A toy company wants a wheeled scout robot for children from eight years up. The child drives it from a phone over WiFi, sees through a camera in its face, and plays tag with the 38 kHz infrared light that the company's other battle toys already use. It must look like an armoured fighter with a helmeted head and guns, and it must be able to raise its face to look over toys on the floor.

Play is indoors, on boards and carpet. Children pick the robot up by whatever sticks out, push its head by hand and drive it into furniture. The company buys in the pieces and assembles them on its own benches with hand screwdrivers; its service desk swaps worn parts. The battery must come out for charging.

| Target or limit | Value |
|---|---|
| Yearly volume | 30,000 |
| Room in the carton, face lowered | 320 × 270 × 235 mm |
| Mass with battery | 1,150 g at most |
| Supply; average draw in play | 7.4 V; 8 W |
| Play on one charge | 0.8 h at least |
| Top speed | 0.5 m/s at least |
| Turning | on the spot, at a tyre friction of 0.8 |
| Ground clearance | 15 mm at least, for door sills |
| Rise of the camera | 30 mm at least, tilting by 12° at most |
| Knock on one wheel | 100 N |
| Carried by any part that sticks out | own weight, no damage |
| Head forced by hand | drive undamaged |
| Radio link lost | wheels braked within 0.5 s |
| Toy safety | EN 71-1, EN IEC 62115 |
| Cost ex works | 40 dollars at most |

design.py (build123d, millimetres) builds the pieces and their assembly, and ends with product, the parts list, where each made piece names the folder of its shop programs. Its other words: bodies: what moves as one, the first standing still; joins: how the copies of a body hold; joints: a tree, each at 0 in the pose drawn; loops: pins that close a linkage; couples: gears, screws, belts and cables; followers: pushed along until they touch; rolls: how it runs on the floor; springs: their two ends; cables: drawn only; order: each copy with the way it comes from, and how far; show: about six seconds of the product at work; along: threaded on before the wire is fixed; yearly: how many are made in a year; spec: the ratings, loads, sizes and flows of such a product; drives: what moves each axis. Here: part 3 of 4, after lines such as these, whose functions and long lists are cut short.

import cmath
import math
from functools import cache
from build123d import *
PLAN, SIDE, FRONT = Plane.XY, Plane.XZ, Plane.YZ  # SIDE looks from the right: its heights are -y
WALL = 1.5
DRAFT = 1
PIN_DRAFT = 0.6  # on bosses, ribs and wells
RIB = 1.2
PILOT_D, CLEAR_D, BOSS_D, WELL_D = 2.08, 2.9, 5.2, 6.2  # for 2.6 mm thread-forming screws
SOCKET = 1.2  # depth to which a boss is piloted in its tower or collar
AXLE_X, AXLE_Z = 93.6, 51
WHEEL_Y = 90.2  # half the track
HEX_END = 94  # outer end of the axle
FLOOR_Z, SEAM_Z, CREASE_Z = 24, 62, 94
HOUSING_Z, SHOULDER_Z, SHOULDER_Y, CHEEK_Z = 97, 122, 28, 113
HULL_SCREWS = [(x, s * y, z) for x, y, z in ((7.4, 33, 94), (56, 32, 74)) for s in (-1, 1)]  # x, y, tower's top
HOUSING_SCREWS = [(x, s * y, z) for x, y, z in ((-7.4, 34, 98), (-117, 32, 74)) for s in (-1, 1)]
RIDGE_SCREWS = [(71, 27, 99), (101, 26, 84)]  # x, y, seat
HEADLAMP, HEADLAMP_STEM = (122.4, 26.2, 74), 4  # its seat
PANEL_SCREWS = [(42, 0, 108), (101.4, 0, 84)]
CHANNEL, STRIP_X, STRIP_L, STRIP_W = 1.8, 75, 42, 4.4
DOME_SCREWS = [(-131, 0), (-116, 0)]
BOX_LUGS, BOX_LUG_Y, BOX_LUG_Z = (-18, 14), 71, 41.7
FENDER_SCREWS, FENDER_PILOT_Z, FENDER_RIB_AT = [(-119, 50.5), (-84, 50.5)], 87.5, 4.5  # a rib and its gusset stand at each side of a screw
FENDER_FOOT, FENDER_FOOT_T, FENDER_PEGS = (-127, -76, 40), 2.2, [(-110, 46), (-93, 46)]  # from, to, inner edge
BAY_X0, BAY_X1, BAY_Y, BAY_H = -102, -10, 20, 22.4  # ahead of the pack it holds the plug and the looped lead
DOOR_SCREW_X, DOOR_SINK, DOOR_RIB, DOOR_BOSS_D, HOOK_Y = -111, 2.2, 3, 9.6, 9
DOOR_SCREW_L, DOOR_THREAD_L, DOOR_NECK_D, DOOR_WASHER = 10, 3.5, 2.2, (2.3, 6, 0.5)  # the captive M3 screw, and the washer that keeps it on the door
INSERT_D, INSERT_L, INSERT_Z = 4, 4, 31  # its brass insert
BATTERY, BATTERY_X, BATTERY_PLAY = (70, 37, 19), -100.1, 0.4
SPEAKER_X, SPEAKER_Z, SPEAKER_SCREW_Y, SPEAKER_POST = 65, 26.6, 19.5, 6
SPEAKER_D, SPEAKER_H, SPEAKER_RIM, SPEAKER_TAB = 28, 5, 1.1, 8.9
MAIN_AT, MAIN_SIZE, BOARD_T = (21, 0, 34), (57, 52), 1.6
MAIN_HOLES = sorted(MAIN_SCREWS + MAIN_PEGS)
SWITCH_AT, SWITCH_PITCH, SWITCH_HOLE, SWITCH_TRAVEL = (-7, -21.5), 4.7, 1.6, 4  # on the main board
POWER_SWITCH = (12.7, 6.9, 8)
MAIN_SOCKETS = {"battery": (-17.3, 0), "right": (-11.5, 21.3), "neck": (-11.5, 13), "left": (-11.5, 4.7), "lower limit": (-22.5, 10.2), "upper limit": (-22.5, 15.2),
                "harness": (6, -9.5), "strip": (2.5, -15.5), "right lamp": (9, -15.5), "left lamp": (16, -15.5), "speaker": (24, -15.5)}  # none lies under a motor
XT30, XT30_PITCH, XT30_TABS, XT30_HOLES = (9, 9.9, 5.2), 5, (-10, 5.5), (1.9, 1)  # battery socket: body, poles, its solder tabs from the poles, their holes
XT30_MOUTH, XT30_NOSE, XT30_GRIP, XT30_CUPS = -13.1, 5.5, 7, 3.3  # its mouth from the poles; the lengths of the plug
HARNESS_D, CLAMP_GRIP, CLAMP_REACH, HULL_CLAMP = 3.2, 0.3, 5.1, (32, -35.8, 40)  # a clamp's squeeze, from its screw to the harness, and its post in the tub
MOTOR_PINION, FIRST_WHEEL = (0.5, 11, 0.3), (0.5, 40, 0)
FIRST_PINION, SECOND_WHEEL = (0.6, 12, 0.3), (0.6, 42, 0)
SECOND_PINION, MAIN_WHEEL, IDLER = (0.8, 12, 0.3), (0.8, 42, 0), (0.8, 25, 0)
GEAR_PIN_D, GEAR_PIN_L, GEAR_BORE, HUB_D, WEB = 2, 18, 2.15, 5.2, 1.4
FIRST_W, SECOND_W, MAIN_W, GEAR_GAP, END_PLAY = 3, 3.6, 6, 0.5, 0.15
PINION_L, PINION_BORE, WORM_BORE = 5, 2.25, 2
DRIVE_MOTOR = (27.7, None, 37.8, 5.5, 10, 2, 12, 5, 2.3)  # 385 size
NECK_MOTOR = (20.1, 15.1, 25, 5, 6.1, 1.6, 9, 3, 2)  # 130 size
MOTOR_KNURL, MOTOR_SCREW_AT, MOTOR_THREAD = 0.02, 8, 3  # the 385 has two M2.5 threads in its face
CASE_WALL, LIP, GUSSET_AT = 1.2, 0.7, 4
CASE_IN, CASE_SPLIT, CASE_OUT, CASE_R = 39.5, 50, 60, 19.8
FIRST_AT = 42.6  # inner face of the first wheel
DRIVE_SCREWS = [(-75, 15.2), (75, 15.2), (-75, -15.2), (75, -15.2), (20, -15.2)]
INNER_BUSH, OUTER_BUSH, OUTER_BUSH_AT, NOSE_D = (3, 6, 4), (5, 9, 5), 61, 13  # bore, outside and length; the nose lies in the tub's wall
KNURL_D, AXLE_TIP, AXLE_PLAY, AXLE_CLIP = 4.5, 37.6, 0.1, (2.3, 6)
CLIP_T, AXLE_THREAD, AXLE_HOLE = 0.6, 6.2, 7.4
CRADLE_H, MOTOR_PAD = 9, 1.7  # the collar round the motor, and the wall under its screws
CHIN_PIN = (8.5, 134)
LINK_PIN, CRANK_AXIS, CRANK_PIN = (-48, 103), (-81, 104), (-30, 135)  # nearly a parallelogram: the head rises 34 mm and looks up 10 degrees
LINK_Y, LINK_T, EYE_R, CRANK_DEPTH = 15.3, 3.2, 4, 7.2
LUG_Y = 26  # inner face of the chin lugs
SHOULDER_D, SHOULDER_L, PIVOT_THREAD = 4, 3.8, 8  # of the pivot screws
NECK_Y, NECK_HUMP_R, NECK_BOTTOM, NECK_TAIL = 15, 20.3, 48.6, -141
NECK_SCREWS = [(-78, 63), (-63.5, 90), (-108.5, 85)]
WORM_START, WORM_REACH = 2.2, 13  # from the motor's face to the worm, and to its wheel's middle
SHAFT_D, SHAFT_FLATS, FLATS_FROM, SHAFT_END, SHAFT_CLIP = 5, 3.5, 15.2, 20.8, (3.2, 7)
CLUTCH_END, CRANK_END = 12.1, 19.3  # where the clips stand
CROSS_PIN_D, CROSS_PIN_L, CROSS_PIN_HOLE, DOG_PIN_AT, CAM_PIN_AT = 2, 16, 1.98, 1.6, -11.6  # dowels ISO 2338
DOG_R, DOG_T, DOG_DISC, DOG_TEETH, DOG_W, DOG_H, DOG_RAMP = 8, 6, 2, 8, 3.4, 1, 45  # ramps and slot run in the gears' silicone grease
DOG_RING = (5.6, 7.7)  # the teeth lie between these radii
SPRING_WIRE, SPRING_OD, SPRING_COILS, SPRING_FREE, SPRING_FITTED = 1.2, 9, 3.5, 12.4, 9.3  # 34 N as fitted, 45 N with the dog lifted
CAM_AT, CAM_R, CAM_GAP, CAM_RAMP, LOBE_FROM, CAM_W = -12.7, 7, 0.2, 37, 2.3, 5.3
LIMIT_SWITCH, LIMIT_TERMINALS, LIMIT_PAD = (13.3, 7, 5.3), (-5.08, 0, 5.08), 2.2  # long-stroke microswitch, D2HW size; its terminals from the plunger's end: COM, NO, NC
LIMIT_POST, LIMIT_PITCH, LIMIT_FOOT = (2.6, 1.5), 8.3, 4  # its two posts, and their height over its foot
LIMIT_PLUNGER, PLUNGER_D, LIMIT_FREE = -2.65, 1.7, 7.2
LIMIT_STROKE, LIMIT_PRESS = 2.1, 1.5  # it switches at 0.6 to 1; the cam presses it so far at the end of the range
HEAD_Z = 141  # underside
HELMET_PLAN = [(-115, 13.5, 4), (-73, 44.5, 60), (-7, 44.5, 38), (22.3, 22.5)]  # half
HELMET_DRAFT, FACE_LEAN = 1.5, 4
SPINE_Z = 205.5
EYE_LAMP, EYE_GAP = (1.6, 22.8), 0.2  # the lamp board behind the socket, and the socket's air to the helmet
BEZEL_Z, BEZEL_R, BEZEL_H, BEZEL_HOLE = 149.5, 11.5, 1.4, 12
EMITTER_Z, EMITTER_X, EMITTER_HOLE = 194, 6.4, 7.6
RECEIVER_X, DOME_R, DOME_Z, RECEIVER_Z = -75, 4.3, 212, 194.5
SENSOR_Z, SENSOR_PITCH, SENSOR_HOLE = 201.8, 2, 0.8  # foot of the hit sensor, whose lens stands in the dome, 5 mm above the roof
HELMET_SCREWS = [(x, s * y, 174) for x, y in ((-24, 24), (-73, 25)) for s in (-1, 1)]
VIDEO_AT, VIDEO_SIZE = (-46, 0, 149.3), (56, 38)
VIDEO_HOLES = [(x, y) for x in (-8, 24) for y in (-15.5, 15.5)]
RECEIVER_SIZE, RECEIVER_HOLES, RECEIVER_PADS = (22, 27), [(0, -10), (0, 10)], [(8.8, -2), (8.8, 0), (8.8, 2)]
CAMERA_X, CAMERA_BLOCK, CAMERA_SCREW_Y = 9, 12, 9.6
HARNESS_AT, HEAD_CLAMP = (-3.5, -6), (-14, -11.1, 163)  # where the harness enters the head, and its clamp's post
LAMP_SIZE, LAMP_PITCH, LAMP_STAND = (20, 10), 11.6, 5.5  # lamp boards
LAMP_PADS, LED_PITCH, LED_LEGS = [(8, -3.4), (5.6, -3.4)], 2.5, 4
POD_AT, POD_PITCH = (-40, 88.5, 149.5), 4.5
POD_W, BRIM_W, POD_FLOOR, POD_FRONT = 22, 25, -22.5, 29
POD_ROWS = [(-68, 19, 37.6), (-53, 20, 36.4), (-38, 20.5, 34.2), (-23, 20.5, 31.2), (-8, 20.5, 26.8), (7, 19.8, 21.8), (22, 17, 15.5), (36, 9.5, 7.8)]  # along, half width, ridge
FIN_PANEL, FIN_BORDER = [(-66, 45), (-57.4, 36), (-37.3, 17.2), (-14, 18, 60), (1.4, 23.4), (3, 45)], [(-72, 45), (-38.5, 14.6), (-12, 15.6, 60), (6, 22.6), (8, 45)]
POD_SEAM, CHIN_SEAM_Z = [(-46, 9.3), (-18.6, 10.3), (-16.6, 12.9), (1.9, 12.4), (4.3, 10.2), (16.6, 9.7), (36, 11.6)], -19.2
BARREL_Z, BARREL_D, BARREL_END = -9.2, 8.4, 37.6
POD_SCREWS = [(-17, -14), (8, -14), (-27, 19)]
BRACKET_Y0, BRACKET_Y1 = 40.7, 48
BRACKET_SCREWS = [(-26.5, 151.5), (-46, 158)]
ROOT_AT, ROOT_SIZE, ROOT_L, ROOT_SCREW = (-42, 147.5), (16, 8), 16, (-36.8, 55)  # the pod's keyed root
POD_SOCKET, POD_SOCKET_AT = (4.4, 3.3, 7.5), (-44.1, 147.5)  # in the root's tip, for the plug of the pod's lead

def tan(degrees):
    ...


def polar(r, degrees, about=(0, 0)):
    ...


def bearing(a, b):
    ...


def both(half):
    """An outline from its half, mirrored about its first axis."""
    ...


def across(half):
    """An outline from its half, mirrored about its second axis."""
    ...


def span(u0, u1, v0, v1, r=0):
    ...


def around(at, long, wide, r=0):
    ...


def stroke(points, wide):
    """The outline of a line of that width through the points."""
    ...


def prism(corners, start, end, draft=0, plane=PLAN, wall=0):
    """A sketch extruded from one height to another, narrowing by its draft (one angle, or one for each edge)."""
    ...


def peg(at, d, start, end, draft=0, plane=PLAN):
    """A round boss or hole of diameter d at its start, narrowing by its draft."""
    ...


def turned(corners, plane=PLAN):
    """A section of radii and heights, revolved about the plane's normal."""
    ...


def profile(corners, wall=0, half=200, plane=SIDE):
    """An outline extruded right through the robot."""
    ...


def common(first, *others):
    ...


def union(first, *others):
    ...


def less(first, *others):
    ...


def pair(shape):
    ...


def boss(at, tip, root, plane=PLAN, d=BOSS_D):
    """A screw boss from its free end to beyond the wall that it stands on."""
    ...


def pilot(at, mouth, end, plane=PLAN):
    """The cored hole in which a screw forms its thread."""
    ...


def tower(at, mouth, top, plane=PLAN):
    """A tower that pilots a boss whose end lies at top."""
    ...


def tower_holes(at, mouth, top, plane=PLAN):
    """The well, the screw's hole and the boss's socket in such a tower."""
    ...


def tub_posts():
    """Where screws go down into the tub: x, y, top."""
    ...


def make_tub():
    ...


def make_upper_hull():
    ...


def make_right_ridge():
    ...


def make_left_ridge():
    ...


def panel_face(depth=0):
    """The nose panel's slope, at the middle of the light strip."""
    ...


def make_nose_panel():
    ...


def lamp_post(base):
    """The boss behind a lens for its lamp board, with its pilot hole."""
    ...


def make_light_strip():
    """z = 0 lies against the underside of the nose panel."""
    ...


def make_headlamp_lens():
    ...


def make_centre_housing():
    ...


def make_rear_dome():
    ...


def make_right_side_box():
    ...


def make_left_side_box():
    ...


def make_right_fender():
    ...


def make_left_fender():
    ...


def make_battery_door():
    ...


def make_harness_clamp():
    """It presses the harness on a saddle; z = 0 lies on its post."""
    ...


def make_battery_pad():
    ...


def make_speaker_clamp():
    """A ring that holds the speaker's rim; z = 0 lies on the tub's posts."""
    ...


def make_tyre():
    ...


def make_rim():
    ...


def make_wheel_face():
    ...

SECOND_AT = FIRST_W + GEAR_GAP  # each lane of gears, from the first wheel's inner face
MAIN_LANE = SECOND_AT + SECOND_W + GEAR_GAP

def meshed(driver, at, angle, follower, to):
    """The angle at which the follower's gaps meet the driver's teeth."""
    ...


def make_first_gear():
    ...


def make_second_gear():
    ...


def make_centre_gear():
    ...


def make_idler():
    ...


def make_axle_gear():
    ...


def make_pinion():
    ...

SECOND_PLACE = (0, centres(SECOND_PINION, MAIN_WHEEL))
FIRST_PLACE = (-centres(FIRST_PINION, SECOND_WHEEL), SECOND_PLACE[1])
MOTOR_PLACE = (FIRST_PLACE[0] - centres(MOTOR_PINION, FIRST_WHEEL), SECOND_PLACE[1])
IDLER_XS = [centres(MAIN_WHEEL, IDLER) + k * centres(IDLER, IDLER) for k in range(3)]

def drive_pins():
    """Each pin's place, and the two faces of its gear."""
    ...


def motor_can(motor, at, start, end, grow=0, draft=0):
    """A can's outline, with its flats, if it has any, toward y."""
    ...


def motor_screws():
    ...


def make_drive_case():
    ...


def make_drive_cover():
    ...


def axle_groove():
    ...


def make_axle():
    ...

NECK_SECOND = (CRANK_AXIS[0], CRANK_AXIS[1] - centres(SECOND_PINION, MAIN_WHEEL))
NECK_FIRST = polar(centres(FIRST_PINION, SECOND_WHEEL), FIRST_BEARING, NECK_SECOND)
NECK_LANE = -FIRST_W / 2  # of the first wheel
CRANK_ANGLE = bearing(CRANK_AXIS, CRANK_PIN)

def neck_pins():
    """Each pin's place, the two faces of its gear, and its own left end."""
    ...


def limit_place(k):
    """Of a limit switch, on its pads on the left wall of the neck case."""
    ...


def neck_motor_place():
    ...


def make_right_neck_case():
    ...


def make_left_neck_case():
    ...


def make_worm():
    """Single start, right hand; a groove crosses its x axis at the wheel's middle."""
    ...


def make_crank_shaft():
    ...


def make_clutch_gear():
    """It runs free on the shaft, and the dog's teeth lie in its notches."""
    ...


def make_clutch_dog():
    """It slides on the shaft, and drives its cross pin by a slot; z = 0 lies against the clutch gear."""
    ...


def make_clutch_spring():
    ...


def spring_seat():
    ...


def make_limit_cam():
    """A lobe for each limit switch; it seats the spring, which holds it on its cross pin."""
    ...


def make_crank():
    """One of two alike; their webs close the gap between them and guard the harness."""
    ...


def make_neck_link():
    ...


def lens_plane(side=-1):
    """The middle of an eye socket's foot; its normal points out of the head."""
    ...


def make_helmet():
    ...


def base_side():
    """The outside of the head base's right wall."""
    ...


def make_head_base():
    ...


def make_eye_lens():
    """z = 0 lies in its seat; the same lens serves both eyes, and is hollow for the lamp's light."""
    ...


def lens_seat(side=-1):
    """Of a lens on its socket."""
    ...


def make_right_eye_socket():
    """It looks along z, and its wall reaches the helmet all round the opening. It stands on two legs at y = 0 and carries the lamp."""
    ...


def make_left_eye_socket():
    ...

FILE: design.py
def make_bezel():
    """z = 0 lies on the helmet's face, and a short cone centres it in the hole."""
    spigot, top = BEZEL_HOLE / 2 - 0.1, BEZEL_H
    with BuildPart() as bezel:
        add(turned([(4, -WALL), (spigot - 0.3, -WALL), (spigot, 0), (BEZEL_R, 0), (BEZEL_R - 0.1, top - 0.5), (BEZEL_R - 0.6, top), (9, top), (8.7, top - 0.4),
                    (7.3, top - 0.4), (7, top - 0.1), (6, top - 0.1), (4.1, -0.6)]))
    return bezel.part


def make_emitter_tube():
    """It narrows the infrared beam."""
    with BuildPart() as tube:
        add(turned([(2.55, -12), (EMITTER_HOLE / 2 - 0.18, -12), (EMITTER_HOLE / 2 - 0.05, -2.2), (EMITTER_HOLE / 2 - 0.05, 0), (4.8, 0), (4.6, 1.1), (2.7, 1.1), (2.55, -9)]))
    return tube.part


def make_receiver_dome():
    """z = 0 stands on the receiver board."""
    top, shoulder = DOME_Z - RECEIVER_Z - BOARD_T, SPINE_Z - WALL - 1.05 - RECEIVER_Z - BOARD_T
    with BuildPart() as dome:
        add(turned([(0, top), (DOME_R - 0.1, top, DOME_R - 0.3), (DOME_R, shoulder), (6.4, shoulder), (6.6, 0), (5.4, 0), (5.2, shoulder - RIB), (DOME_R - 1.1, shoulder - RIB),
                    (DOME_R - 1.3, top - RIB, DOME_R - 1.5), (0, top - RIB)]))
    return dome.part


def make_camera_clamp():
    """z = 0 lies on the camera's block."""
    with BuildPart() as clamp:
        with BuildSketch():
            SlotOverall(2 * CAMERA_SCREW_Y + 6, 6, rotation=90)
            with Locations((0, -CAMERA_SCREW_Y), (0, CAMERA_SCREW_Y)):
                Circle(CLEAR_D / 2, mode=Mode.SUBTRACT)
        extrude(amount=2)
    return clamp.part


# ---------------------------------------------------------------- pods; their shells part upright, not at the brim


def pod_frame():
    """Of the right pod."""
    c, s = polar(1, POD_PITCH)
    return Plane((POD_AT[0], -POD_AT[1], POD_AT[2]), x_dir=(c, 0, s), z_dir=(-s, 0, c))


def pod_side():
    """The right pod's parting, seen from outside."""
    return Plane(pod_frame().origin, x_dir=pod_frame().x_dir, z_dir=(0, -1, 0))


def canopy(wall=0):
    sections = []
    for x, half, ridge in POD_ROWS:
        steep = 1 + max(x, 0) / 120
        w, foot, top = half - wall * 1.15 * steep, 6 - wall * 0.9, ridge - wall * 1.25 * steep
        rise = top - foot
        sides = [Edge.make_bezier((x, s * w, foot), (x, s * w * 0.72, foot + rise * 0.5), (x, s * w * 0.2, top - rise * 0.03), (x, 0, top)) for s in (1, -1)]
        under = [(x, w, foot), (x, w - 1, 0), (x, 1 - w, 0), (x, -w, foot)]
        sections.append(Wire([*sides, *[Edge.make_line(a, b) for a, b in zip(under, under[1:])]]))
    return Solid.make_loft(sections)


def chin_plan(wall=0):
    return prism(both([(13.5, 0), (14, POD_W + 0.5), (19.5, POD_W + 0.5, 12), (POD_FRONT + 1.9, 12.5), (POD_FRONT + 2.2, 0)]), -30, 10, wall=wall)


def pod_rear(wall=0):
    side = [(60, -30), (60, 50), (-62.5, 50), (-63, 35.1), (-43.5, 8.7), (-25, -30)]
    return union(*pair(prism(side, 0, 30, [0, 0, 20, 20, 18, 0], SIDE, wall * 1.05)))


@cache
def pod_form(wall=0):
    """In the pod's own frame."""
    slope = lambda low, high: profile([(0, low), (30, low + 0.6), (30, high - 0.6), (0, high), (-30, high - 0.6), (-30, low + 0.6)], wall, plane=FRONT)
    lower = common(prism(both([(-60, POD_W), (18, POD_W, 12), (POD_FRONT - 0.3, 12.5), (POD_FRONT, 0)]), -30, 10, wall=wall), slope(POD_FLOOR, 5))
    chin = [] if wall else [common(chin_plan(), slope(POD_FLOOR, POD_FLOOR + 6.5))]
    brim_plan = both([(-60, BRIM_W), (22, BRIM_W, 14), (40.7, 11.5), (41, 0)])
    brim = common(union(prism(brim_plan, 0.8, 9, 33, wall=wall * 1.2), prism(brim_plan, 0.8, -4, 20, wall=wall * 1.2)), slope(-2.8, 8))
    return common(union(lower, *chin, brim, canopy(wall)), pod_rear(wall))


def pod_skin(way):
    """The pod's form with the relief of one half: the fin's panel in its sunk border, the stepped seam under it, and the seam round the chin."""
    sunk = [less(prism(corners, 0, way * 26, -PIN_DRAFT, SIDE), canopy(0.3)) for corners in (FIN_BORDER, stroke(POD_SEAM, 0.8))]
    chin = less(prism(stroke([(15, CHIN_SEAM_Z), (40, CHIN_SEAM_Z)], 0.5), 0, way * 26, -PIN_DRAFT, SIDE), chin_plan(0.4))
    return union(less(pod_form(), *sunk, chin), common(canopy(-0.4), prism(FIN_PANEL, 0, way * 26, DRAFT, SIDE), pod_rear()))


def barrel_slot(reach=POD_FRONT + 1):
    wide, high = (LAMP_PITCH + BARREL_D) / 2 + 0.2, BARREL_D / 2 + 0.1
    return prism(across([(0, BARREL_Z - high - 0.15), (wide, BARREL_Z - high, 4), (wide, BARREL_Z + high, 4), (0, BARREL_Z + high + 0.15)]), POD_FRONT - WALL - 0.6, reach, plane=FRONT)


def pod_shell(way):
    """Half of the right pod, in its own frame: outer (1) or inner (-1)."""
    half = prism(span(-80, 60, -40, 60), 0, way * 40, plane=SIDE)
    keepers = [prism(around((POD_FRONT - WALL - 2.7, BARREL_Z + s * 6.4), 1.2, 1.6), 0, way * 25, -PIN_DRAFT, SIDE) for s in (-1, 1)]
    stands = [boss(p, -SOCKET, 25, SIDE) if way > 0 else tower(p, -25, -SOCKET, SIDE) for p in POD_SCREWS]
    spigots = [boss(p, -SOCKET, 0, SIDE) for p in POD_SCREWS if way > 0]  # they pilot the halves on each other
    return less(common(pod_skin(way), union(half, *spigots)), less(pod_form(WALL), *keepers, *stands), barrel_slot())


@cache
def make_right_outer_pod():
    with BuildPart() as pod:
        with Locations(pod_frame().location):
            add(pod_shell(1))
        side = pod_side()
        add([pilot(p, -SOCKET, deep, side) for p, deep in zip(POD_SCREWS, (19, 19, 11))], mode=Mode.SUBTRACT)
        add(prism([(-23, -3), (-14, -16), (12.6, -16), (12.6, -3)], POD_W - 0.3, POD_W + 0.2, -20, side), mode=Mode.SUBTRACT)
        for x in (-12.6, 0.4):
            add(prism([(x, -4.6), (x + 2.8, -14), (x + 10.2, -14), (x + 7.4, -4.6)], POD_W - 0.65, POD_W, -20, side), mode=Mode.SUBTRACT)
        add(prism([(13.6, -3.4), (13.6, -15.4), (18.8, -15.4), (18.8, -3.4)], POD_W - 1.4, POD_W + 0.1, 5, side))
        add(prism([(13.6, -3.4), (13.6, -15.4), (18, -15.4), (14.8, -3.4)], POD_W - 0.8, POD_W + 0.6, 10, side))
    return pod.part


def pod_root(grow=0, start=BRACKET_Y1, end=BRACKET_Y1 + ROOT_L):
    return prism(around(ROOT_AT, *ROOT_SIZE, 1.5), start, end, PIN_DRAFT, SIDE, -grow)


def root_screw_hole(reach=160):
    return peg((ROOT_SCREW[0], -ROOT_SCREW[1]), CLEAR_D, ROOT_AT[1], reach)


@cache
def make_right_inner_pod():
    side = pod_side()
    with BuildPart() as pod:
        with Locations(pod_frame().location):
            add(pod_shell(-1))
        add(prism(around(ROOT_AT, ROOT_SIZE[0] + 3.4, ROOT_SIZE[1] + 3.4, 1.8), BRACKET_Y1, POD_AT[1] - POD_W + 1.2, -PIN_DRAFT, SIDE))
        add([pod_root(0.1, end=POD_AT[1] - 16), root_screw_hole()] + [h for p in POD_SCREWS for h in tower_holes(p, -30, -SOCKET, side)], mode=Mode.SUBTRACT)
    return pod.part


def make_left_outer_pod():
    with BuildPart() as pod:
        add(mirror(make_right_outer_pod(), SIDE, mode=Mode.PRIVATE))
    return pod.part


def make_left_inner_pod():
    with BuildPart() as pod:
        add(mirror(make_right_inner_pod(), SIDE, mode=Mode.PRIVATE))
    return pod.part


def make_twin_barrels():
    """z = 0 is the front of the flange that the pod traps."""
    long = BARREL_END - POD_FRONT + WALL + 0.4
    post, hole = lamp_post(-1.5)
    with BuildPart() as barrels:
        with BuildSketch():
            RectangleRounded(22, 13.6, 1)
        extrude(amount=-1.5)
        with BuildSketch():
            SlotOverall(LAMP_PITCH + BARREL_D, BARREL_D)
        extrude(amount=2)
        add([peg((s * LAMP_PITCH / 2, 0), BARREL_D - 0.1, 0, long, DRAFT) for s in (-1, 1)])
        add(post)
        add([hole, *[peg((s * LAMP_PITCH / 2, 0), 5, long, -1.5, DRAFT) for s in (-1, 1)]], mode=Mode.SUBTRACT)
    return barrels.part


def bracket_form(wall=0):
    return prism([(-20.5, 141.6), (-20.5, 153), (-33, 160.2), (-53, 163.5), (-53, 141.6)], BRACKET_Y0 - bool(wall), BRACKET_Y1 - wall, 3, SIDE, wall)


def root_pilot(reach=160):
    return peg((ROOT_SCREW[0], -ROOT_SCREW[1]), PILOT_D, ROOT_AT[1] - 3, reach)


def root_passage():
    """For the pod's lead, with the seat of its socket in the tip."""
    tip = BRACKET_Y1 + ROOT_L
    return union(prism(around(POD_SOCKET_AT, 9, ROOT_SIZE[1] - 2.6, 1), BRACKET_Y1 - 2, tip - 2, PIN_DRAFT, SIDE), prism(around(POD_SOCKET_AT, *POD_SOCKET[:2]), tip - 3, tip, plane=SIDE, wall=-0.05))


def make_right_bracket():
    seat = BRACKET_Y1 - 2.6
    with BuildPart() as bracket:
        add(bracket_form())
        add(bracket_form(WALL), mode=Mode.SUBTRACT)
        add(common(union(*[peg(p, 8, BRACKET_Y0, BRACKET_Y1, -PIN_DRAFT, SIDE) for p in BRACKET_SCREWS]), bracket_form()))
        add(pod_root())
        split(bisect_by=base_side())
        add([h for p in BRACKET_SCREWS for h in (peg(p, 5.4, seat, BRACKET_Y1, -2, SIDE), peg(p, CLEAR_D, BRACKET_Y0, seat, 0, SIDE))], mode=Mode.SUBTRACT)
        add([root_passage(), root_pilot()], mode=Mode.SUBTRACT)
    return bracket.part


def make_left_bracket():
    with BuildPart() as bracket:
        add(mirror(make_right_bracket(), SIDE, mode=Mode.PRIVATE))
    return bracket.part


# ---------------------------------------------------------------- boards


def bare_board(size, holes, pins=()):
    with BuildPart() as board:
        with BuildSketch():
            RectangleRounded(*size, 1.5)
            with Locations(*holes):
                Circle(CLEAR_D / 2, mode=Mode.SUBTRACT)
            for pin, d in pins:
                with Locations(pin):
                    Circle(d / 2, mode=Mode.SUBTRACT)
        extrude(amount=BOARD_T)
    return board.part


def socket_pins():
    """The battery socket's two poles and two solder tabs, each with its hole."""
    return [((x, s * y), d) for (x, y), d in zip(((0, XT30_PITCH / 2), XT30_TABS), XT30_HOLES) for s in (-1, 1)]


def make_main_board():
    x, y = MAIN_SOCKETS["battery"]
    poles = [((SWITCH_AT[0] + k * SWITCH_PITCH, SWITCH_AT[1]), SWITCH_HOLE) for k in (-1, 0, 1)]
    return bare_board(MAIN_SIZE, MAIN_HOLES, poles + [((x + u, y + v), d) for (u, v), d in socket_pins()])


def make_video_board():
    return bare_board(VIDEO_SIZE, VIDEO_HOLES)


def make_receiver_board():
    return bare_board(RECEIVER_SIZE, RECEIVER_HOLES, [((k * SENSOR_PITCH, 0), SENSOR_HOLE) for k in (-1, 0, 1)])


def make_lamp_board():
    return bare_board(LAMP_SIZE, [(0, 0)])


# ---------------------------------------------------------------- bought parts


def pan_head(d, high, base=0):
    """With a cross recess."""
    head = turned([(0, base), (d / 2, base), (d / 2, base + 0.55 * high), (d / 3, base + high), (0, base + high)])
    return less(head, *[Rot(0, 0, a) * prism(around((0, 0), 0.55 * d, 0.6), base + high, base + 0.4 * high, [0, 35, 0, 35]) for a in (0, 90)])


def make_tapping_screw(long):
    with BuildPart() as screw:
        add(turned([(0, 0), (1.3, 0), (1.3, 2.1 - long), (0.25, -long), (0, -long)]))
        add(pan_head(4.9, 2.15))
    return screw.part


def make_machine_screw(d, long, head, high):
    with BuildPart() as screw:
        add(turned([(0, 0), (d / 2, 0), (d / 2, 0.3 - long), (d / 2 - 0.3, -long), (0, -long)]))
        add(pan_head(head, high))
    return screw.part


def make_door_screw():
    """Its neck slides in the washer, which its thread cannot pass back through."""
    neck, thread = DOOR_NECK_D / 2, DOOR_THREAD_L - DOOR_SCREW_L
    with BuildPart() as screw:
        add(turned([(0, 0), (neck, 0), (neck, thread), (1.5, thread), (1.5, 0.3 - DOOR_SCREW_L), (1.2, -DOOR_SCREW_L), (0, -DOOR_SCREW_L)]))
        add(pan_head(5.6, 2.4))
    return screw.part


def make_door_washer():
    inside, outside, thick = DOOR_WASHER
    with BuildPart() as washer:
        with BuildSketch():
            Circle(outside / 2)
            Circle(inside / 2, mode=Mode.SUBTRACT)
        extrude(amount=thick)
    return washer.part


def make_insert():
    with BuildPart() as insert:
        with BuildSketch():
            Circle(INSERT_D / 2)
            Circle(1.5, mode=Mode.SUBTRACT)
        extrude(amount=-INSERT_L)
    return insert.part


def make_pivot_screw():
    """z = 0 is the end of its shoulder."""
    with BuildPart() as screw:
        add(turned([(0, SHOULDER_L), (SHOULDER_D / 2, SHOULDER_L), (SHOULDER_D / 2, 0), (1.3, 0), (1.3, 0.8 - PIVOT_THREAD), (0.7, -PIVOT_THREAD), (0, -PIVOT_THREAD)]))
        add(pan_head(5.8, 1.6, SHOULDER_L))
    return screw.part


def make_dowel(d, long):
    with BuildPart() as pin:
        Cylinder(d / 2, long, align=(Align.CENTER, Align.CENTER, Align.MIN))
        chamfer(pin.edges().filter_by(GeomType.CIRCLE), 0.2)
    return pin.part


def make_bush(inside, outside, long):
    with BuildPart() as bush:
        with BuildSketch():
            Circle(outside / 2)
            Circle(inside / 2, mode=Mode.SUBTRACT)
        extrude(amount=long)
        chamfer(bush.edges().filter_by(GeomType.CIRCLE), 0.2)
    return bush.part


def make_clip(groove, outside):
    with BuildPart() as clip:
        with BuildSketch():
            Circle(outside / 2)
            Circle(groove / 2, mode=Mode.SUBTRACT)
            Rectangle(outside, 0.85 * groove, align=(Align.MIN, Align.CENTER), mode=Mode.SUBTRACT)
        extrude(amount=CLIP_T)
    return clip.part


def motor_tabs(motor):
    """The ends of a motor's two terminals."""
    return [(s * 0.33 * motor[0], 0, -motor[2] - motor[7]) for s in (-1, 1)]


def make_motor(motor):
    _, flats, long, cap, hub, hub_h, _, tabs, shaft = motor
    with BuildPart() as can:
        add(motor_can(motor, (0, 0), 0, cap - long))
        fillet(can.faces().sort_by(Axis.Z)[-1].edges(), 0.9)
        add([motor_can(motor, (0, 0), cap - long, -long, -0.5), peg((0, 0), hub, hub_h, -long - tabs / 2)])
        add([prism(around(p, 0.4, 0.1 * motor[0]), -long, p[2]) for p in motor_tabs(motor)])
        threads = [] if flats else [peg((s * MOTOR_SCREW_AT, 0), 2.5, 0, -2 * MOTOR_THREAD) for s in (-1, 1)]
        add([peg((0, 0), shaft + 0.04, hub_h, -hub_h - 1), *threads], mode=Mode.SUBTRACT)
    return can.part


def make_motor_shaft(motor):
    with BuildPart() as shaft:
        add([peg((0, 0), motor[8], -motor[5] - 0.9, motor[6]), peg((0, 0), motor[8] + MOTOR_KNURL, motor[5] + 0.5, motor[6])])
        chamfer(shaft.edges().group_by(Axis.Z)[-1], 0.2)
    return shaft.part


def make_limit_switch():
    """Its posts point to -z, its plunger to y."""
    long, high, thick = LIMIT_SWITCH
    top = high - LIMIT_FOOT
    with BuildPart() as switch:
        add(prism(span(-long / 2, long / 2, -LIMIT_FOOT, top, 0.4), 0, thick))
        add([peg((s * LIMIT_PITCH / 2, 0), LIMIT_POST[0], 0, -LIMIT_POST[1]) for s in (-1, 1)])
        add([prism(around((x, -LIMIT_FOOT - 1.75), 0.6, 3.5), thick / 2 - 0.6, thick / 2 + 0.6) for x in LIMIT_TERMINALS])
        add(peg((LIMIT_PLUNGER, thick / 2), 4.2, -top, -top - 1.4, 20, SIDE))
        add(peg((LIMIT_PLUNGER, thick / 2), PLUNGER_D + 0.1, -1, -LIMIT_FREE, 0, SIDE), mode=Mode.SUBTRACT)
    return switch.part


def make_limit_plunger():
    r, axis = PLUNGER_D / 2, Plane((LIMIT_PLUNGER, 0, LIMIT_SWITCH[2] / 2), x_dir=(1, 0, 0), z_dir=(0, 1, 0))
    with BuildPart() as plunger:
        add(turned([(0, LIMIT_FREE - 4), (r, LIMIT_FREE - 4), (r, LIMIT_FREE, r - 0.05), (0, LIMIT_FREE)], axis))
    return plunger.part


def make_power_switch():
    long, wide, high = POWER_SWITCH
    with BuildPart() as switch:
        add(prism(around((0, 0), long, wide), 0, high))
        add([prism(around((k * SWITCH_PITCH, 0), 1.2, 0.4), -3.2, 0) for k in (-1, 0, 1)])
        add(prism(around((0, 0), 2 * SWITCH_TRAVEL + 0.2, 3.2), high - 1, high), mode=Mode.SUBTRACT)
    return switch.part


def make_power_lever():
    """Switched off."""
    with BuildPart() as lever:
        add(prism(around((SWITCH_TRAVEL / 2, 0), 4, 3), POWER_SWITCH[2] - 0.95, POWER_SWITCH[2] + 4))
    return lever.part


def make_speaker():
    """Its rim lies on z = 0, its magnet at -z, its terminals at -y."""
    r = SPEAKER_D / 2
    with BuildPart() as speaker:
        add(turned([(r, 0), (r, -SPEAKER_RIM), (11.7, -SPEAKER_RIM), (11.4, -3.1), (6.75, -3.1), (6.75, -SPEAKER_H, 0.5), (0, -SPEAKER_H), (0, -0.6), (2.5, -0.8), (4.9, -1.8), (9.2, -0.4), (r - 2, -0.4), (r - 2, 0)]))
        add(prism(around((0, -SPEAKER_TAB), 5.2, 3.6), -3.1, -3.8))
    return speaker.part


def make_battery():
    """Two 18650 cells and their protection board in a sleeve."""
    with BuildPart() as battery:
        with BuildSketch(FRONT):
            SlotOverall(*BATTERY[1:])
        extrude(amount=BATTERY[0])
        fillet(battery.faces().filter_by(Axis.X).edges(), 1.5)
    return battery.part


def xt30_nose(play=0):
    """The plug's keyed nose, in the socket's coordinates."""
    half, high = XT30[1] / 2 - 0.7 + play, XT30[2] - 0.6 + play
    return prism([(-half, 0.6 - play), (half, 0.6 - play, 1.8), (half, high, 1.8), (-half, high)], XT30_MOUTH, XT30_MOUTH + XT30_NOSE, plane=FRONT)


def xt30_poles(d, start, end):
    return [peg((s * XT30_PITCH / 2, XT30[2] / 2), d, start, end, 0, FRONT) for s in (-1, 1)]


def make_battery_socket():
    """XT30 for a board; its poles go down through z = 0 on the y axis, and its mouth faces -x."""
    long, wide, high = XT30
    with BuildPart() as socket:
        add(prism(span(XT30_MOUTH, XT30_MOUTH + long, -wide / 2, wide / 2), 0, high))
        add(prism(around((XT30_TABS[0], 0), 2, 2 * XT30_TABS[1] + 2), 0, 1.5))
        add(xt30_nose(0.05), mode=Mode.SUBTRACT)
        add([*xt30_poles(2, XT30_MOUTH + 1, 1), *[peg(p, d - 0.2, -2.6, high / 2 if d > 1 else 0) for p, d in socket_pins()]])
    return socket.part


def make_battery_plug():
    """As it sits in the socket."""
    back = XT30_MOUTH - XT30_GRIP
    with BuildPart() as plug:
        add([prism(span(back, XT30_MOUTH, -XT30[1] / 2, XT30[1] / 2, 0.5), 0, XT30[2]), xt30_nose(), *xt30_poles(3, back - XT30_CUPS, back)])
        add(xt30_poles(2, XT30_MOUTH + 0.5, XT30_MOUTH + XT30_NOSE), mode=Mode.SUBTRACT)
    return plug.part


def make_pod_socket():
    """Its mouth lies on z = 0."""
    with BuildPart() as socket:
        add(prism(around((0, 0), *POD_SOCKET[:2]), 0, -POD_SOCKET[2]))
        add(prism(around((0, 0), *POD_SOCKET[:2]), 0, -3, wall=0.5), mode=Mode.SUBTRACT)
    return socket.part


def make_hit_sensor():
    """A receiver in the body of a 5 mm lamp; its three legs reach through the board."""
    with BuildPart() as sensor:
        add(lamp_body(5))
        add([prism(around((k * SENSOR_PITCH, 0), 0.45, 0.45), RECEIVER_Z - 1 - SENSOR_Z, 0) for k in (-1, 0, 1)])
    return sensor.part


def make_camera():
    """It looks along z."""
    half = CAMERA_BLOCK / 2
    with BuildPart() as camera:
        add(prism(around((0, 0), CAMERA_BLOCK, CAMERA_BLOCK, 0.6), -half, half))
        add(turned([(0, half), (4.4, half), (4.4, half + 4.2), (4, half + 4.6), (2.6, half + 4.6), (2.2, half + 4), (0, half + 4.4)]))
    return camera.part


def lamp_body(d):
    return turned([(0, 0), (d / 2 + 0.4, 0), (d / 2 + 0.4, 1), (d / 2, 1), (d / 2, 1.72 * d, d / 2 - 0.15), (0, 1.72 * d)])


def make_led(d):
    with BuildPart() as led:
        add(lamp_body(d))
        add([prism(around((s * LED_PITCH / 2, 0), 0.5, 0.5), -LED_LEGS, 0) for s in (-1, 1)])
    return led.part


# ---------------------------------------------------------------- places

SIDES = {"right": -1, "left": 1}
TRAIN_XS = [AXLE_X, *IDLER_XS[::-1], 0, *[-x for x in IDLER_XS], -AXLE_X]  # from the front axle to the rear one
TRAIN = [MAIN_WHEEL, *[IDLER] * 3, MAIN_WHEEL, *[IDLER] * 3, MAIN_WHEEL]
WHEELS = [(side, k) for side in SIDES.values() for k in (0, 8)]
NECK = SIDE.location


def at(place, height=0, angle=0):
    return Location((place[0], place[1], height), (0, 0, angle))


def seat(place, height, way=1, plane=PLAN):
    """Of a screw whose head lies on the given side of that height."""
    return plane.location * Location((place[0], place[1], height), (0 if way > 0 else 180, 0, 0))


def sides(places):
    """Places on the right, then their mirror images."""
    return [(p[0], s * p[1], *p[2:]) for s in SIDES.values() for p in places]


def unit(side):
    """The left drive unit is the right one turned about z."""
    return Location(Plane((0, 0, AXLE_Z), x_dir=(-side, 0, 0), z_dir=(0, side, 0)))


def train(side):
    """Place and angle of each gear from axle to axle, then of the second gear, the first gear and the pinion."""
    gears = [((-side * AXLE_X, 0), 0)]
    for driver, follower, x in zip(TRAIN, TRAIN[1:], TRAIN_XS[1:]):
        gears.append(((-side * x, 0), meshed(driver, *gears[-1], follower, (-side * x, 0))))
    gears.append((SECOND_PLACE, meshed(MAIN_WHEEL, *gears[4], SECOND_PINION, SECOND_PLACE)))
    gears.append((FIRST_PLACE, meshed(SECOND_WHEEL, *gears[-1], FIRST_PINION, FIRST_PLACE)))
    gears.append((MOTOR_PLACE, meshed(FIRST_WHEEL, *gears[-1], MOTOR_PINION, MOTOR_PLACE)))
    return gears


def in_train(side, k, height):
    place, angle = train(side)[k]
    return unit(side) * at(place, height, angle)


def wheel_place(side, k, height):
    return unit(side) * at((-side * TRAIN_XS[k], 0), height)


def on_shaft(height, turn=0):
    return NECK * at(CRANK_AXIS, height, CRANK_ANGLE + turn)


def neck_angles():
    """Of the second gear, the first gear and the worm."""
    second = meshed(MAIN_WHEEL, CRANK_AXIS, CRANK_ANGLE, SECOND_PINION, NECK_SECOND)
    first = meshed(SECOND_WHEEL, NECK_SECOND, second, FIRST_PINION, NECK_FIRST)
    return second, first, -(first + 90) * FIRST_WHEEL[1]


def barrel_place(side):
    return Pos(0, (side + 1) * POD_AT[1], 0) * pod_frame().location * Pos(POD_FRONT - WALL - 0.4, 0, BARREL_Z) * FRONT.location


def lamp_places():
    """Of the lamp boards: nose strip, eyes, pods."""
    backs = [panel_face(CHANNEL + WALL + RIB).location, *[lens_plane(s).location * Pos(-s * EYE_LAMP[0], EYE_LAMP[1], -WALL / 2) for s in SIDES.values()],
             *[barrel_place(s) * Pos(0, 0, -1.5) for s in SIDES.values()]]
    return [back * Pos(0, 0, -LAMP_STAND - BOARD_T) for back in backs]


def forward(x, y, z):
    return Pos(x, y, z) * FRONT.location


def pod_screw_seats():
    inboard = [pod_side().from_local_coords((*p, -SOCKET - WALL)) for p in POD_SCREWS]
    return [seat((p.X, p.Z), s * p.Y, s, SIDE) for s in SIDES.values() for p in inboard]


def pivot_seats(pin, y):
    return [seat(pin, -s * y, -s, SIDE) for s in SIDES.values()]

BATTERY_Z = FLOOR_Z + DOOR_RIB + BATTERY[2] / 2
SWITCH_PLACE = Location((MAIN_AT[0] + SWITCH_AT[0], SWITCH_AT[1], MAIN_AT[2]), (180, 0, 0))
SOCKET_PLACE = Location(MAIN_AT) * at(MAIN_SOCKETS["battery"], BOARD_T)
DOOR_SEAT = seat((DOOR_SCREW_X, 0), FLOOR_Z + DOOR_SINK - WALL, -1)
POD_SOCKETS = [seat(POD_SOCKET_AT, -s * (BRACKET_Y1 + ROOT_L + 2), -s, SIDE) for s in SIDES.values()]
SPEAKER_PLACE = Location((SPEAKER_X, 0, SPEAKER_Z), (180, 0, -90))
HEADLAMP_LEDS = [forward(HEADLAMP[0] - HEADLAMP_STEM - 1, s * HEADLAMP[1], HEADLAMP[2]) for s in SIDES.values()]
BEZEL_PLACE = forward(HELMET_PLAN[-1][0] - (BEZEL_Z - HEAD_Z + 1) * tan(FACE_LEAN), 0, BEZEL_Z) * Rot(-FACE_LEAN, 0, 0)
EMITTER_LED = forward(EMITTER_X - 13, 0, EMITTER_Z)

if __name__ == "__main__":
    screw, long_screw, pivot = make_tapping_screw(8), make_tapping_screw(10), make_pivot_screw()
    pin, idler, first, second, clip = make_dowel(GEAR_PIN_D, GEAR_PIN_L), make_idler(), make_first_gear(), make_second_gear(), make_clip(*SHAFT_CLIP)
    tyre, rim, face, axle, axle_gear = make_tyre(), make_rim(), make_wheel_face(), make_axle(), make_axle_gear()
    case, cover, centre, pinion = make_drive_case(), make_drive_cover(), make_centre_gear(), make_pinion()
    crank, lens, barrels, headlamp, lamp_board = make_crank(), make_eye_lens(), make_twin_barrels(), make_headlamp_lens(), make_lamp_board()
    main_lane = FIRST_AT + MAIN_LANE
    assembly = Compound(children=[
        Location() * make_tub(),  # Tub-1
        Location() * make_upper_hull(),  # Upper hull-1
        Location() * make_centre_housing(),  # Centre housing-1
        Location() * make_rear_dome(),  # Rear dome-1
        Location() * make_nose_panel(),  # Nose panel-1
        Location() * make_right_ridge(),  # Right ridge-1
        Location() * make_left_ridge(),  # Left ridge-1
        Location() * make_right_side_box(),  # Right side box-1
        Location() * make_left_side_box(),  # Left side box-1
        Location() * make_right_fender(),  # Right fender-1
        Location() * make_left_fender(),  # Left fender-1
        Location() * make_battery_door(),  # Battery door-1
        panel_face(CHANNEL + WALL).location * make_light_strip(),  # Light strip-1
        *[forward(*p) * headlamp for p in sides([HEADLAMP])],  # Headlamp lens
        *[place * make_led(3) for place in HEADLAMP_LEDS],  # Headlamp
        Location((BATTERY_X, 0, BATTERY_Z)) * make_battery(),  # Battery-1
        Location((BAY_X0 - (FLOOR_Z + BAY_H - BATTERY_Z) * tan(DRAFT), 0, BATTERY_Z), (0, 90 + DRAFT, 0)) * make_battery_pad(),  # Battery pad-1
        SPEAKER_PLACE * make_speaker(),  # Speaker-1
        Location((SPEAKER_X, 0, SPEAKER_Z + SPEAKER_POST)) * make_speaker_clamp(),  # Speaker clamp-1
        Location(MAIN_AT) * make_main_board(),  # Main board-1
        SOCKET_PLACE * make_battery_socket(),  # Battery socket-1
        SOCKET_PLACE * make_battery_plug(),  # Battery plug-1
        *[Location(p) * make_harness_clamp() for p in (HULL_CLAMP, HEAD_CLAMP)],  # Harness clamp
        seat(HEAD_CLAMP, HEAD_CLAMP[2] + WALL) * screw,  # Clamp screw-1
        SWITCH_PLACE * make_power_switch(),  # Power switch-1
        SWITCH_PLACE * make_power_lever(),  # Power lever-1
        *[place * lamp_board for place in lamp_places()],  # Lamp board
        *[place * seat((0, 0), 0, -1) * screw for place in lamp_places()],  # Lamp screw
        *[seat(p, p[2] + (BOARD_T if p[2] == MAIN_AT[2] else WALL)) * screw for p in tub_posts()],  # Floor screw
        *[seat(p, p[2] - WALL, -1) * screw for p in HULL_SCREWS + HOUSING_SCREWS],  # Hull screw
        *[seat(p, p[2] - WALL, -1) * screw for p in sides(RIDGE_SCREWS) + PANEL_SCREWS],  # Armour screw
        *[seat(p, HOUSING_Z - WALL, -1) * screw for p in DOME_SCREWS],  # Dome screw
        *[seat(p, BOX_LUG_Z - WALL - 0.06, -1) * screw for p in sides([(x, BOX_LUG_Y) for x in BOX_LUGS])],  # Box screw
        *[seat(p, HOUSING_Z + FENDER_FOOT_T) * long_screw for p in sides(FENDER_SCREWS)],  # Fender screw
        DOOR_SEAT * make_door_screw(),  # Door screw-1
        seat((DOOR_SCREW_X, 0), FLOOR_Z + DOOR_SINK) * make_door_washer(),  # Door washer-1
        seat((DOOR_SCREW_X, 0), INSERT_Z, -1) * make_insert(),  # Door insert-1
        *[unit(s) * case for s in SIDES.values()],  # Drive case
        *[unit(s) * cover for s in SIDES.values()],  # Drive cover
        *[unit(s) * at(MOTOR_PLACE, CASE_IN, 90) * make_motor(DRIVE_MOTOR) for s in SIDES.values()],  # Drive motor
        *[unit(s) * at(MOTOR_PLACE, CASE_IN) * make_motor_shaft(DRIVE_MOTOR) for s in SIDES.values()],  # Drive motor shaft
        *[unit(s) * seat(p, CASE_IN + MOTOR_PAD) * make_machine_screw(2.5, 4, 5, 2.1) for s in SIDES.values() for p in motor_screws()],  # Motor screw
        *[unit(s) * seat(p, CASE_SPLIT + WALL) * screw for s in SIDES.values() for p in DRIVE_SCREWS],  # Drive screw
        *[unit(s) * at(p, CASE_IN + CASE_WALL) * pin for s in SIDES.values() for p, _, _ in drive_pins()],  # Drive pin
        *[in_train(s, 11, FIRST_AT + (FIRST_W - PINION_L) / 2 + 0.3) * pinion for s in SIDES.values()],  # Pinion
        *[in_train(s, 10, FIRST_AT) * first for s in SIDES.values()],  # First gear
        NECK * at(NECK_FIRST, NECK_LANE, neck_angles()[1]) * first,  # First gear-3
        *[in_train(s, 9, FIRST_AT + SECOND_AT) * second for s in SIDES.values()],  # Second gear
        NECK * at(NECK_SECOND, NECK_LANE + SECOND_AT, neck_angles()[0]) * second,  # Second gear-3
        *[in_train(s, 4, main_lane) * centre for s in SIDES.values()],  # Centre gear
        *[in_train(s, k, main_lane) * idler for s in SIDES.values() for k in (1, 2, 3, 5, 6, 7)],  # Idler
        *[in_train(s, k, main_lane) * axle_gear for s, k in WHEELS],  # Axle gear
        *[wheel_place(s, k, 0) * axle for s, k in WHEELS],  # Axle
        *[wheel_place(s, k, axle_groove()[0]) * Rot(0, 0, -90) * make_clip(*AXLE_CLIP) for s, k in WHEELS],  # Axle clip
        *[wheel_place(s, k, CASE_IN) * make_bush(*INNER_BUSH) for s, k in WHEELS],  # Inner bush
        *[wheel_place(s, k, OUTER_BUSH_AT) * make_bush(*OUTER_BUSH) for s, k in WHEELS],  # Outer bush
        *[wheel_place(s, k, WHEEL_Y) * rim for s, k in WHEELS],  # Rim
        *[wheel_place(s, k, WHEEL_Y) * tyre for s, k in WHEELS],  # Tyre
        *[wheel_place(s, k, WHEEL_Y) * face for s, k in WHEELS],  # Wheel face
        *[wheel_place(s, k, HEX_END + CASE_WALL + WALL) * make_machine_screw(3, 8, 5.6, 2.4) for s, k in WHEELS],  # Wheel screw
        NECK * make_right_neck_case(),  # Right neck case-1
        NECK * make_left_neck_case(),  # Left neck case-1
        *[NECK * seat(p, WALL) * screw for p in NECK_SCREWS],  # Neck screw
        *[NECK * at(p, end) * pin for p, _, _, end in neck_pins()],  # Neck pin
        NECK * neck_motor_place() * make_motor(NECK_MOTOR),  # Neck motor-1
        NECK * neck_motor_place() * make_motor_shaft(NECK_MOTOR),  # Neck motor shaft-1
        NECK * neck_motor_place() * at((0, 0), WORM_START, neck_angles()[2]) * make_worm(),  # Worm-1
        *[NECK * limit_place(k) * make_limit_switch() for k in (0, 1)],  # Limit switch
        *[NECK * limit_place(k) * Pos(0, -pressed) * make_limit_plunger() for k, pressed in enumerate((LIMIT_PRESS, 0))],  # Limit plunger
        on_shaft(0) * make_crank_shaft(),  # Crank shaft-1
        on_shaft(CLUTCH_END - MAIN_W) * make_clutch_gear(),  # Clutch gear-1
        on_shaft(CLUTCH_END - MAIN_W) * make_clutch_dog(),  # Clutch dog-1
        on_shaft(spring_seat()) * make_clutch_spring(),  # Clutch spring-1
        on_shaft(CAM_AT) * make_limit_cam(),  # Limit cam-1
        *[on_shaft(z) * Rot(0, 90, 0) * Pos(0, 0, -CROSS_PIN_L / 2) * make_dowel(CROSS_PIN_D, CROSS_PIN_L) for z in (DOG_PIN_AT, CAM_PIN_AT)],  # Cross pin
        *[on_shaft(0, -90) * seat((0, 0), z, z) * clip for z in (CLUTCH_END, CRANK_END, -CRANK_END)],  # Shaft clip
        *[on_shaft(0) * seat((0, 0), 0, -s) * crank for s in SIDES.values()],  # Crank
        NECK * at(LINK_PIN, 0, bearing(LINK_PIN, CHIN_PIN)) * make_neck_link(),  # Neck link-1
        *[place * pivot for p, y in ((LINK_PIN, NECK_Y), (CHIN_PIN, LUG_Y - 0.3), (CRANK_PIN, LINK_Y - 0.3)) for place in pivot_seats(p, y)],  # Pivot screw
        Location() * make_head_base(),  # Head base-1
        Location() * make_helmet(),  # Helmet-1
        lens_plane(-1).location * make_right_eye_socket(),  # Right eye socket-1
        lens_plane(1).location * make_left_eye_socket(),  # Left eye socket-1
        *[lens_plane(s).location * lens_seat(s) * lens for s in SIDES.values()],  # Eye lens
        BEZEL_PLACE * make_bezel(),  # Bezel-1
        forward(CAMERA_X, 0, BEZEL_Z) * make_camera(),  # Camera-1
        Location((CAMERA_X - 3, 0, BEZEL_Z + CAMERA_BLOCK / 2)) * make_camera_clamp(),  # Camera clamp-1
        forward(EMITTER_X, 0, EMITTER_Z) * make_emitter_tube(),  # Emitter tube-1
        EMITTER_LED * make_led(5),  # Infrared emitter-1
        Location((RECEIVER_X, 0, RECEIVER_Z + BOARD_T)) * make_receiver_dome(),  # Receiver dome-1
        Location((RECEIVER_X, 0, RECEIVER_Z)) * make_receiver_board(),  # Receiver board-1
        Location((RECEIVER_X, 0, SENSOR_Z)) * make_hit_sensor(),  # Hit sensor-1
        Location(VIDEO_AT) * make_video_board(),  # Video board-1
        *[Location(VIDEO_AT) * seat(p, BOARD_T) * screw for p in VIDEO_HOLES],  # Video screw
        *[seat((RECEIVER_X, y), RECEIVER_Z, -1) * screw for _, y in RECEIVER_HOLES],  # Receiver screw
        *[seat(p, BEZEL_Z + CAMERA_BLOCK / 2 + 2) * screw for p in sides([(CAMERA_X - 3, CAMERA_SCREW_Y)])],  # Camera screw
        *[seat(p, p[2] - WALL, -1) * screw for p in HELMET_SCREWS],  # Helmet screw
        Location() * make_right_bracket(),  # Right bracket-1
        Location() * make_left_bracket(),  # Left bracket-1
        *[seat(p, -s * (BRACKET_Y1 - 2.6), -s, SIDE) * long_screw for s in SIDES.values() for p in BRACKET_SCREWS],  # Bracket screw
        *[place * make_pod_socket() for place in POD_SOCKETS],  # Pod socket
        Location() * make_right_outer_pod(),  # Right outer pod-1
        Location() * make_right_inner_pod(),  # Right inner pod-1
        Location() * make_left_outer_pod(),  # Left outer pod-1
        Location() * make_left_inner_pod(),  # Left inner pod-1
        *[barrel_place(s) * barrels for s in SIDES.values()],  # Twin barrels
        *[place * screw for place in pod_screw_seats()],  # Pod screw
        *[seat(p, ROOT_AT[1] + ROOT_SIZE[1] / 2 + 1.8) * screw for p in sides([ROOT_SCREW])],  # Root screw
    ])


# ---------------------------------------------------------------- product

SILVER, GREY, DARK, TEAL, IVORY = "#9c9c99 paint", "#5c6066 plastic", "#26282b plastic", "#1b8a8f plastic", "#ece8dc plastic"
ACETAL = "acetal (POM)"
UP, DOWN, AHEAD, BEHIND = [0, 0, 1], [0, 0, -1], [1, 0, 0], [-1, 0, 0]
LIFT, ROLL = [0, -1, 0], [0, 1, 0]  # axes about which the neck rises and the wheels roll forward
LIMITS = ("lower limit", "upper limit")
DRIVE_RATIO = FIRST_WHEEL[1] / MOTOR_PINION[1] * SECOND_WHEEL[1] / FIRST_PINION[1] * MAIN_WHEEL[1] / SECOND_PINION[1]
NECK_RATIO = DRIVE_RATIO * MOTOR_PINION[1]
VOLTS = 7.4
SPUR_MESH, WORM_MESH = 0.95, 0.45  # efficiencies, greased
GREASED, SHEAR_MODULUS = 0.1, 70000  # friction on the dog's ramps; N/mm2 of the spring's wire
SPRING_RATE = SHEAR_MODULUS * SPRING_WIRE ** 4 / (8 * (SPRING_OD - SPRING_WIRE) ** 3 * SPRING_COILS)
CLUTCH_SLIP = SPRING_RATE * (SPRING_FREE - SPRING_FITTED + DOG_H) * sum(DOG_RING) / 2 * tan(DOG_RAMP + math.degrees(math.atan(GREASED))) / 1000  # 0.36 N m
DRIVE_MOTOR_NAME = "small brushed DC motor 385, 12 V, 9500 rpm, knurled shaft, with PTC protector and 100 nF"
NECK_MOTOR_NAME = "small brushed DC motor 130, 6 V, 12500 rpm, knurled shaft, with PTC protector and 100 nF"
LIMIT_NAME, POWER_NAME = "long-stroke limit microswitch, D2HW size, pin plunger, short posts, 1 A 24 V", "slide switch SPDT, 12.7 x 6.9, 4 mm travel, lever 4, 3 A"


def made(names, material, finish):
    return {name: {"folder": name.lower().replace(" ", "_"), "material": material, "finish": finish} for name in names}


def bought(name, material, finish, grams, **more):
    return {"bought": name, "material": material, "finish": finish, "grams": grams, **more}


def copies(name, first, last=None):
    return [f"{name}-{k}" for k in range(first, (last or first) + 1)]


def of_side(name, side, count=1):
    """That side's copies, where the right side's come first."""
    first = 1 + count * (side > 0)
    return copies(name, first, first + count - 1)


def point(place, local=(0, 0, 0)):
    return [round(v, 3) for v in (place * Pos(*local)).position]


def sloping(degrees):
    """The direction so far above straight ahead."""
    x, z = polar(1, degrees)
    return [round(x, 4), 0, round(z, 4)]


def put(names, way=None, travel=20):
    names = [names] if isinstance(names, str) else names
    return {"put": names, "from": [round(v, 4) for v in way], "travel": travel} if way else {"put": names}


def group(name, *steps):
    return {"group": name, "steps": list(steps)}


def hinge(name, at, axis, on="hull", **more):
    return {"name": name, "type": "hinge", "on": on, "moves": name, "at": at, "axis": axis, **more}


def train_bodies(side):
    """Each turning body of a drive unit with its copies, in the order of train()."""
    name = "right" if side < 0 else "left"
    wheels = [[of_side(n, side, 2)[k] for n in ("Axle gear", "Axle", "Axle clip", "Rim", "Tyre", "Wheel face", "Wheel screw")] for k in (0, 1)]
    idlers = [(f"{name} idler {k}", [copy]) for k, copy in enumerate(of_side("Idler", side, 6), 1)]
    return [(f"{name} front wheel", wheels[0]), *idlers[:3], (f"{name} centre gear", of_side("Centre gear", side)), *idlers[3:], (f"{name} rear wheel", wheels[1]),
            (f"{name} second gear", of_side("Second gear", side)), (f"{name} first gear", of_side("First gear", side)),
            (f"{name} motor", of_side("Pinion", side) + of_side("Drive motor shaft", side))]


def couple(follower, driver, ratio):
    return {"follows": follower[0], "drive": driver[0], "ratio": ratio, "between": [follower[1][0], driver[1][0]]}


def train_couples(side):
    bodies = train_bodies(side)
    meshes = [*[(k + 1, k, TRAIN[k + 1], TRAIN[k]) for k in range(8)], (9, 4, SECOND_PINION, MAIN_WHEEL), (10, 9, FIRST_PINION, SECOND_WHEEL), (11, 10, MOTOR_PINION, FIRST_WHEEL)]
    return [couple(bodies[a], bodies[b], -driver[1] / follower[1]) for a, b, follower, driver in meshes]


NECK_BODIES = [("neck", ["Clutch gear-1", "Crank shaft-1", "Clutch dog-1", "Clutch spring-1", "Limit cam-1", *copies("Cross pin", 1, 2), *copies("Shaft clip", 1, 3), *copies("Crank", 1, 2)]),
               ("neck second gear", ["Second gear-3"]), ("neck first gear", ["First gear-3"]), ("neck motor", ["Worm-1", "Neck motor shaft-1"])]
HEAD = ["Head base-1", "Helmet-1", "Bezel-1", "Camera-1", "Camera clamp-1", "Emitter tube-1", "Infrared emitter-1", "Receiver dome-1", "Receiver board-1", "Video board-1",
        "Hit sensor-1", "Harness clamp-2", "Clamp screw-1", *copies("Pod socket", 1, 2),
        *[f"{side} {name}-1" for side in ("Right", "Left") for name in ("bracket", "outer pod", "inner pod", "eye socket")], *copies("Lamp board", 2, 5), *copies("Lamp screw", 2, 5), *copies("Pivot screw", 5, 6),
        *[c for name, count in (("Eye lens", 2), ("Twin barrels", 2), ("Video screw", 4), ("Receiver screw", 2), ("Camera screw", 2), ("Helmet screw", 4), ("Bracket screw", 4),
                                ("Pod screw", 6), ("Root screw", 2)) for c in copies(name, 1, count)]]


def drive_steps(side):
    name, out, inward, idlers = "right" if side < 0 else "left", [0, side, 0], [0, -side, 0], of_side("Idler", side, 6)
    mine = lambda piece, count=1: of_side(piece, side, count)
    return [group(f"{name} motor", put(mine("Drive motor") + mine("Drive motor shaft")), put(mine("Pinion"), out, 10)),
            group(f"{name} cover", put(mine("Drive cover")), put(mine("Outer bush", 2), out, 8), put(mine("Axle", 2), out, 32), put(mine("Axle gear", 2), inward, 22)),
            group(f"{name} drive", put(mine("Drive case")), put(mine("Inner bush", 2), inward, 8), put(f"@{name} motor", inward, 25),
                  put(mine("Motor screw", 2), out, 14), put(mine("Drive pin", 9), out), *[put(gear, out) for gear in (mine("First gear"), mine("Second gear"), mine("Centre gear"))],
                  *[put([idlers[k], idlers[5 - k]], out) for k in (2, 1, 0)], put(f"@{name} cover", out, 25), put(mine("Drive screw", 5), out), put(mine("Axle clip", 2), UP, 8))]


def neck_steps():
    right, left = [0, -1, 0], [0, 1, 0]
    return [group("clutch", put("Crank shaft-1"), put("Cross pin-1", sloping(CRANK_ANGLE), 12), put("Clutch dog-1", right, 22), put("Clutch gear-1", right, 16),
                  put("Shaft clip-1", sloping(CRANK_ANGLE + 90), 8), put("Clutch spring-1", left, 22), put("Limit cam-1", left, 15), put("Cross pin-2", sloping(CRANK_ANGLE), 16)),
            group("worm drive", put(["Neck motor-1", "Neck motor shaft-1"]), put("Worm-1", AHEAD, 10)),
            group("neck gearbox", put("Left neck case-1"), *[put([f"Limit switch-{k}", f"Limit plunger-{k}"], right) for k in (1, 2)], put(copies("Neck pin", 1, 2), right),
                  put("@worm drive", right), put("First gear-3", right), put("Second gear-3", right), put("@clutch", right, 36), put("Right neck case-1", right, 25),
                  put(copies("Neck screw", 1, 3), right, 25))]


def lamp_steps(k, lens):
    back = lamp_places()[k - 1]
    way = [a - b for a, b in zip(point(back), point(back, (0, 0, 1)))]
    return [put(lens), put(f"Lamp board-{k}", way, 8), put(f"Lamp screw-{k}", way, 10)]


def pod_steps(side):
    name, k = "Right" if side < 0 else "Left", 1 + (side > 0)
    inward = [0, -side, 0]
    return [group(f"barrels {k}", *lamp_steps(3 + k, f"Twin barrels-{k}")),
            group(f"pod {k}", put(f"{name} outer pod-1"), put(f"@barrels {k}", inward), put(f"{name} inner pod-1", inward), put(of_side("Pod screw", side, 3), inward, 32))]
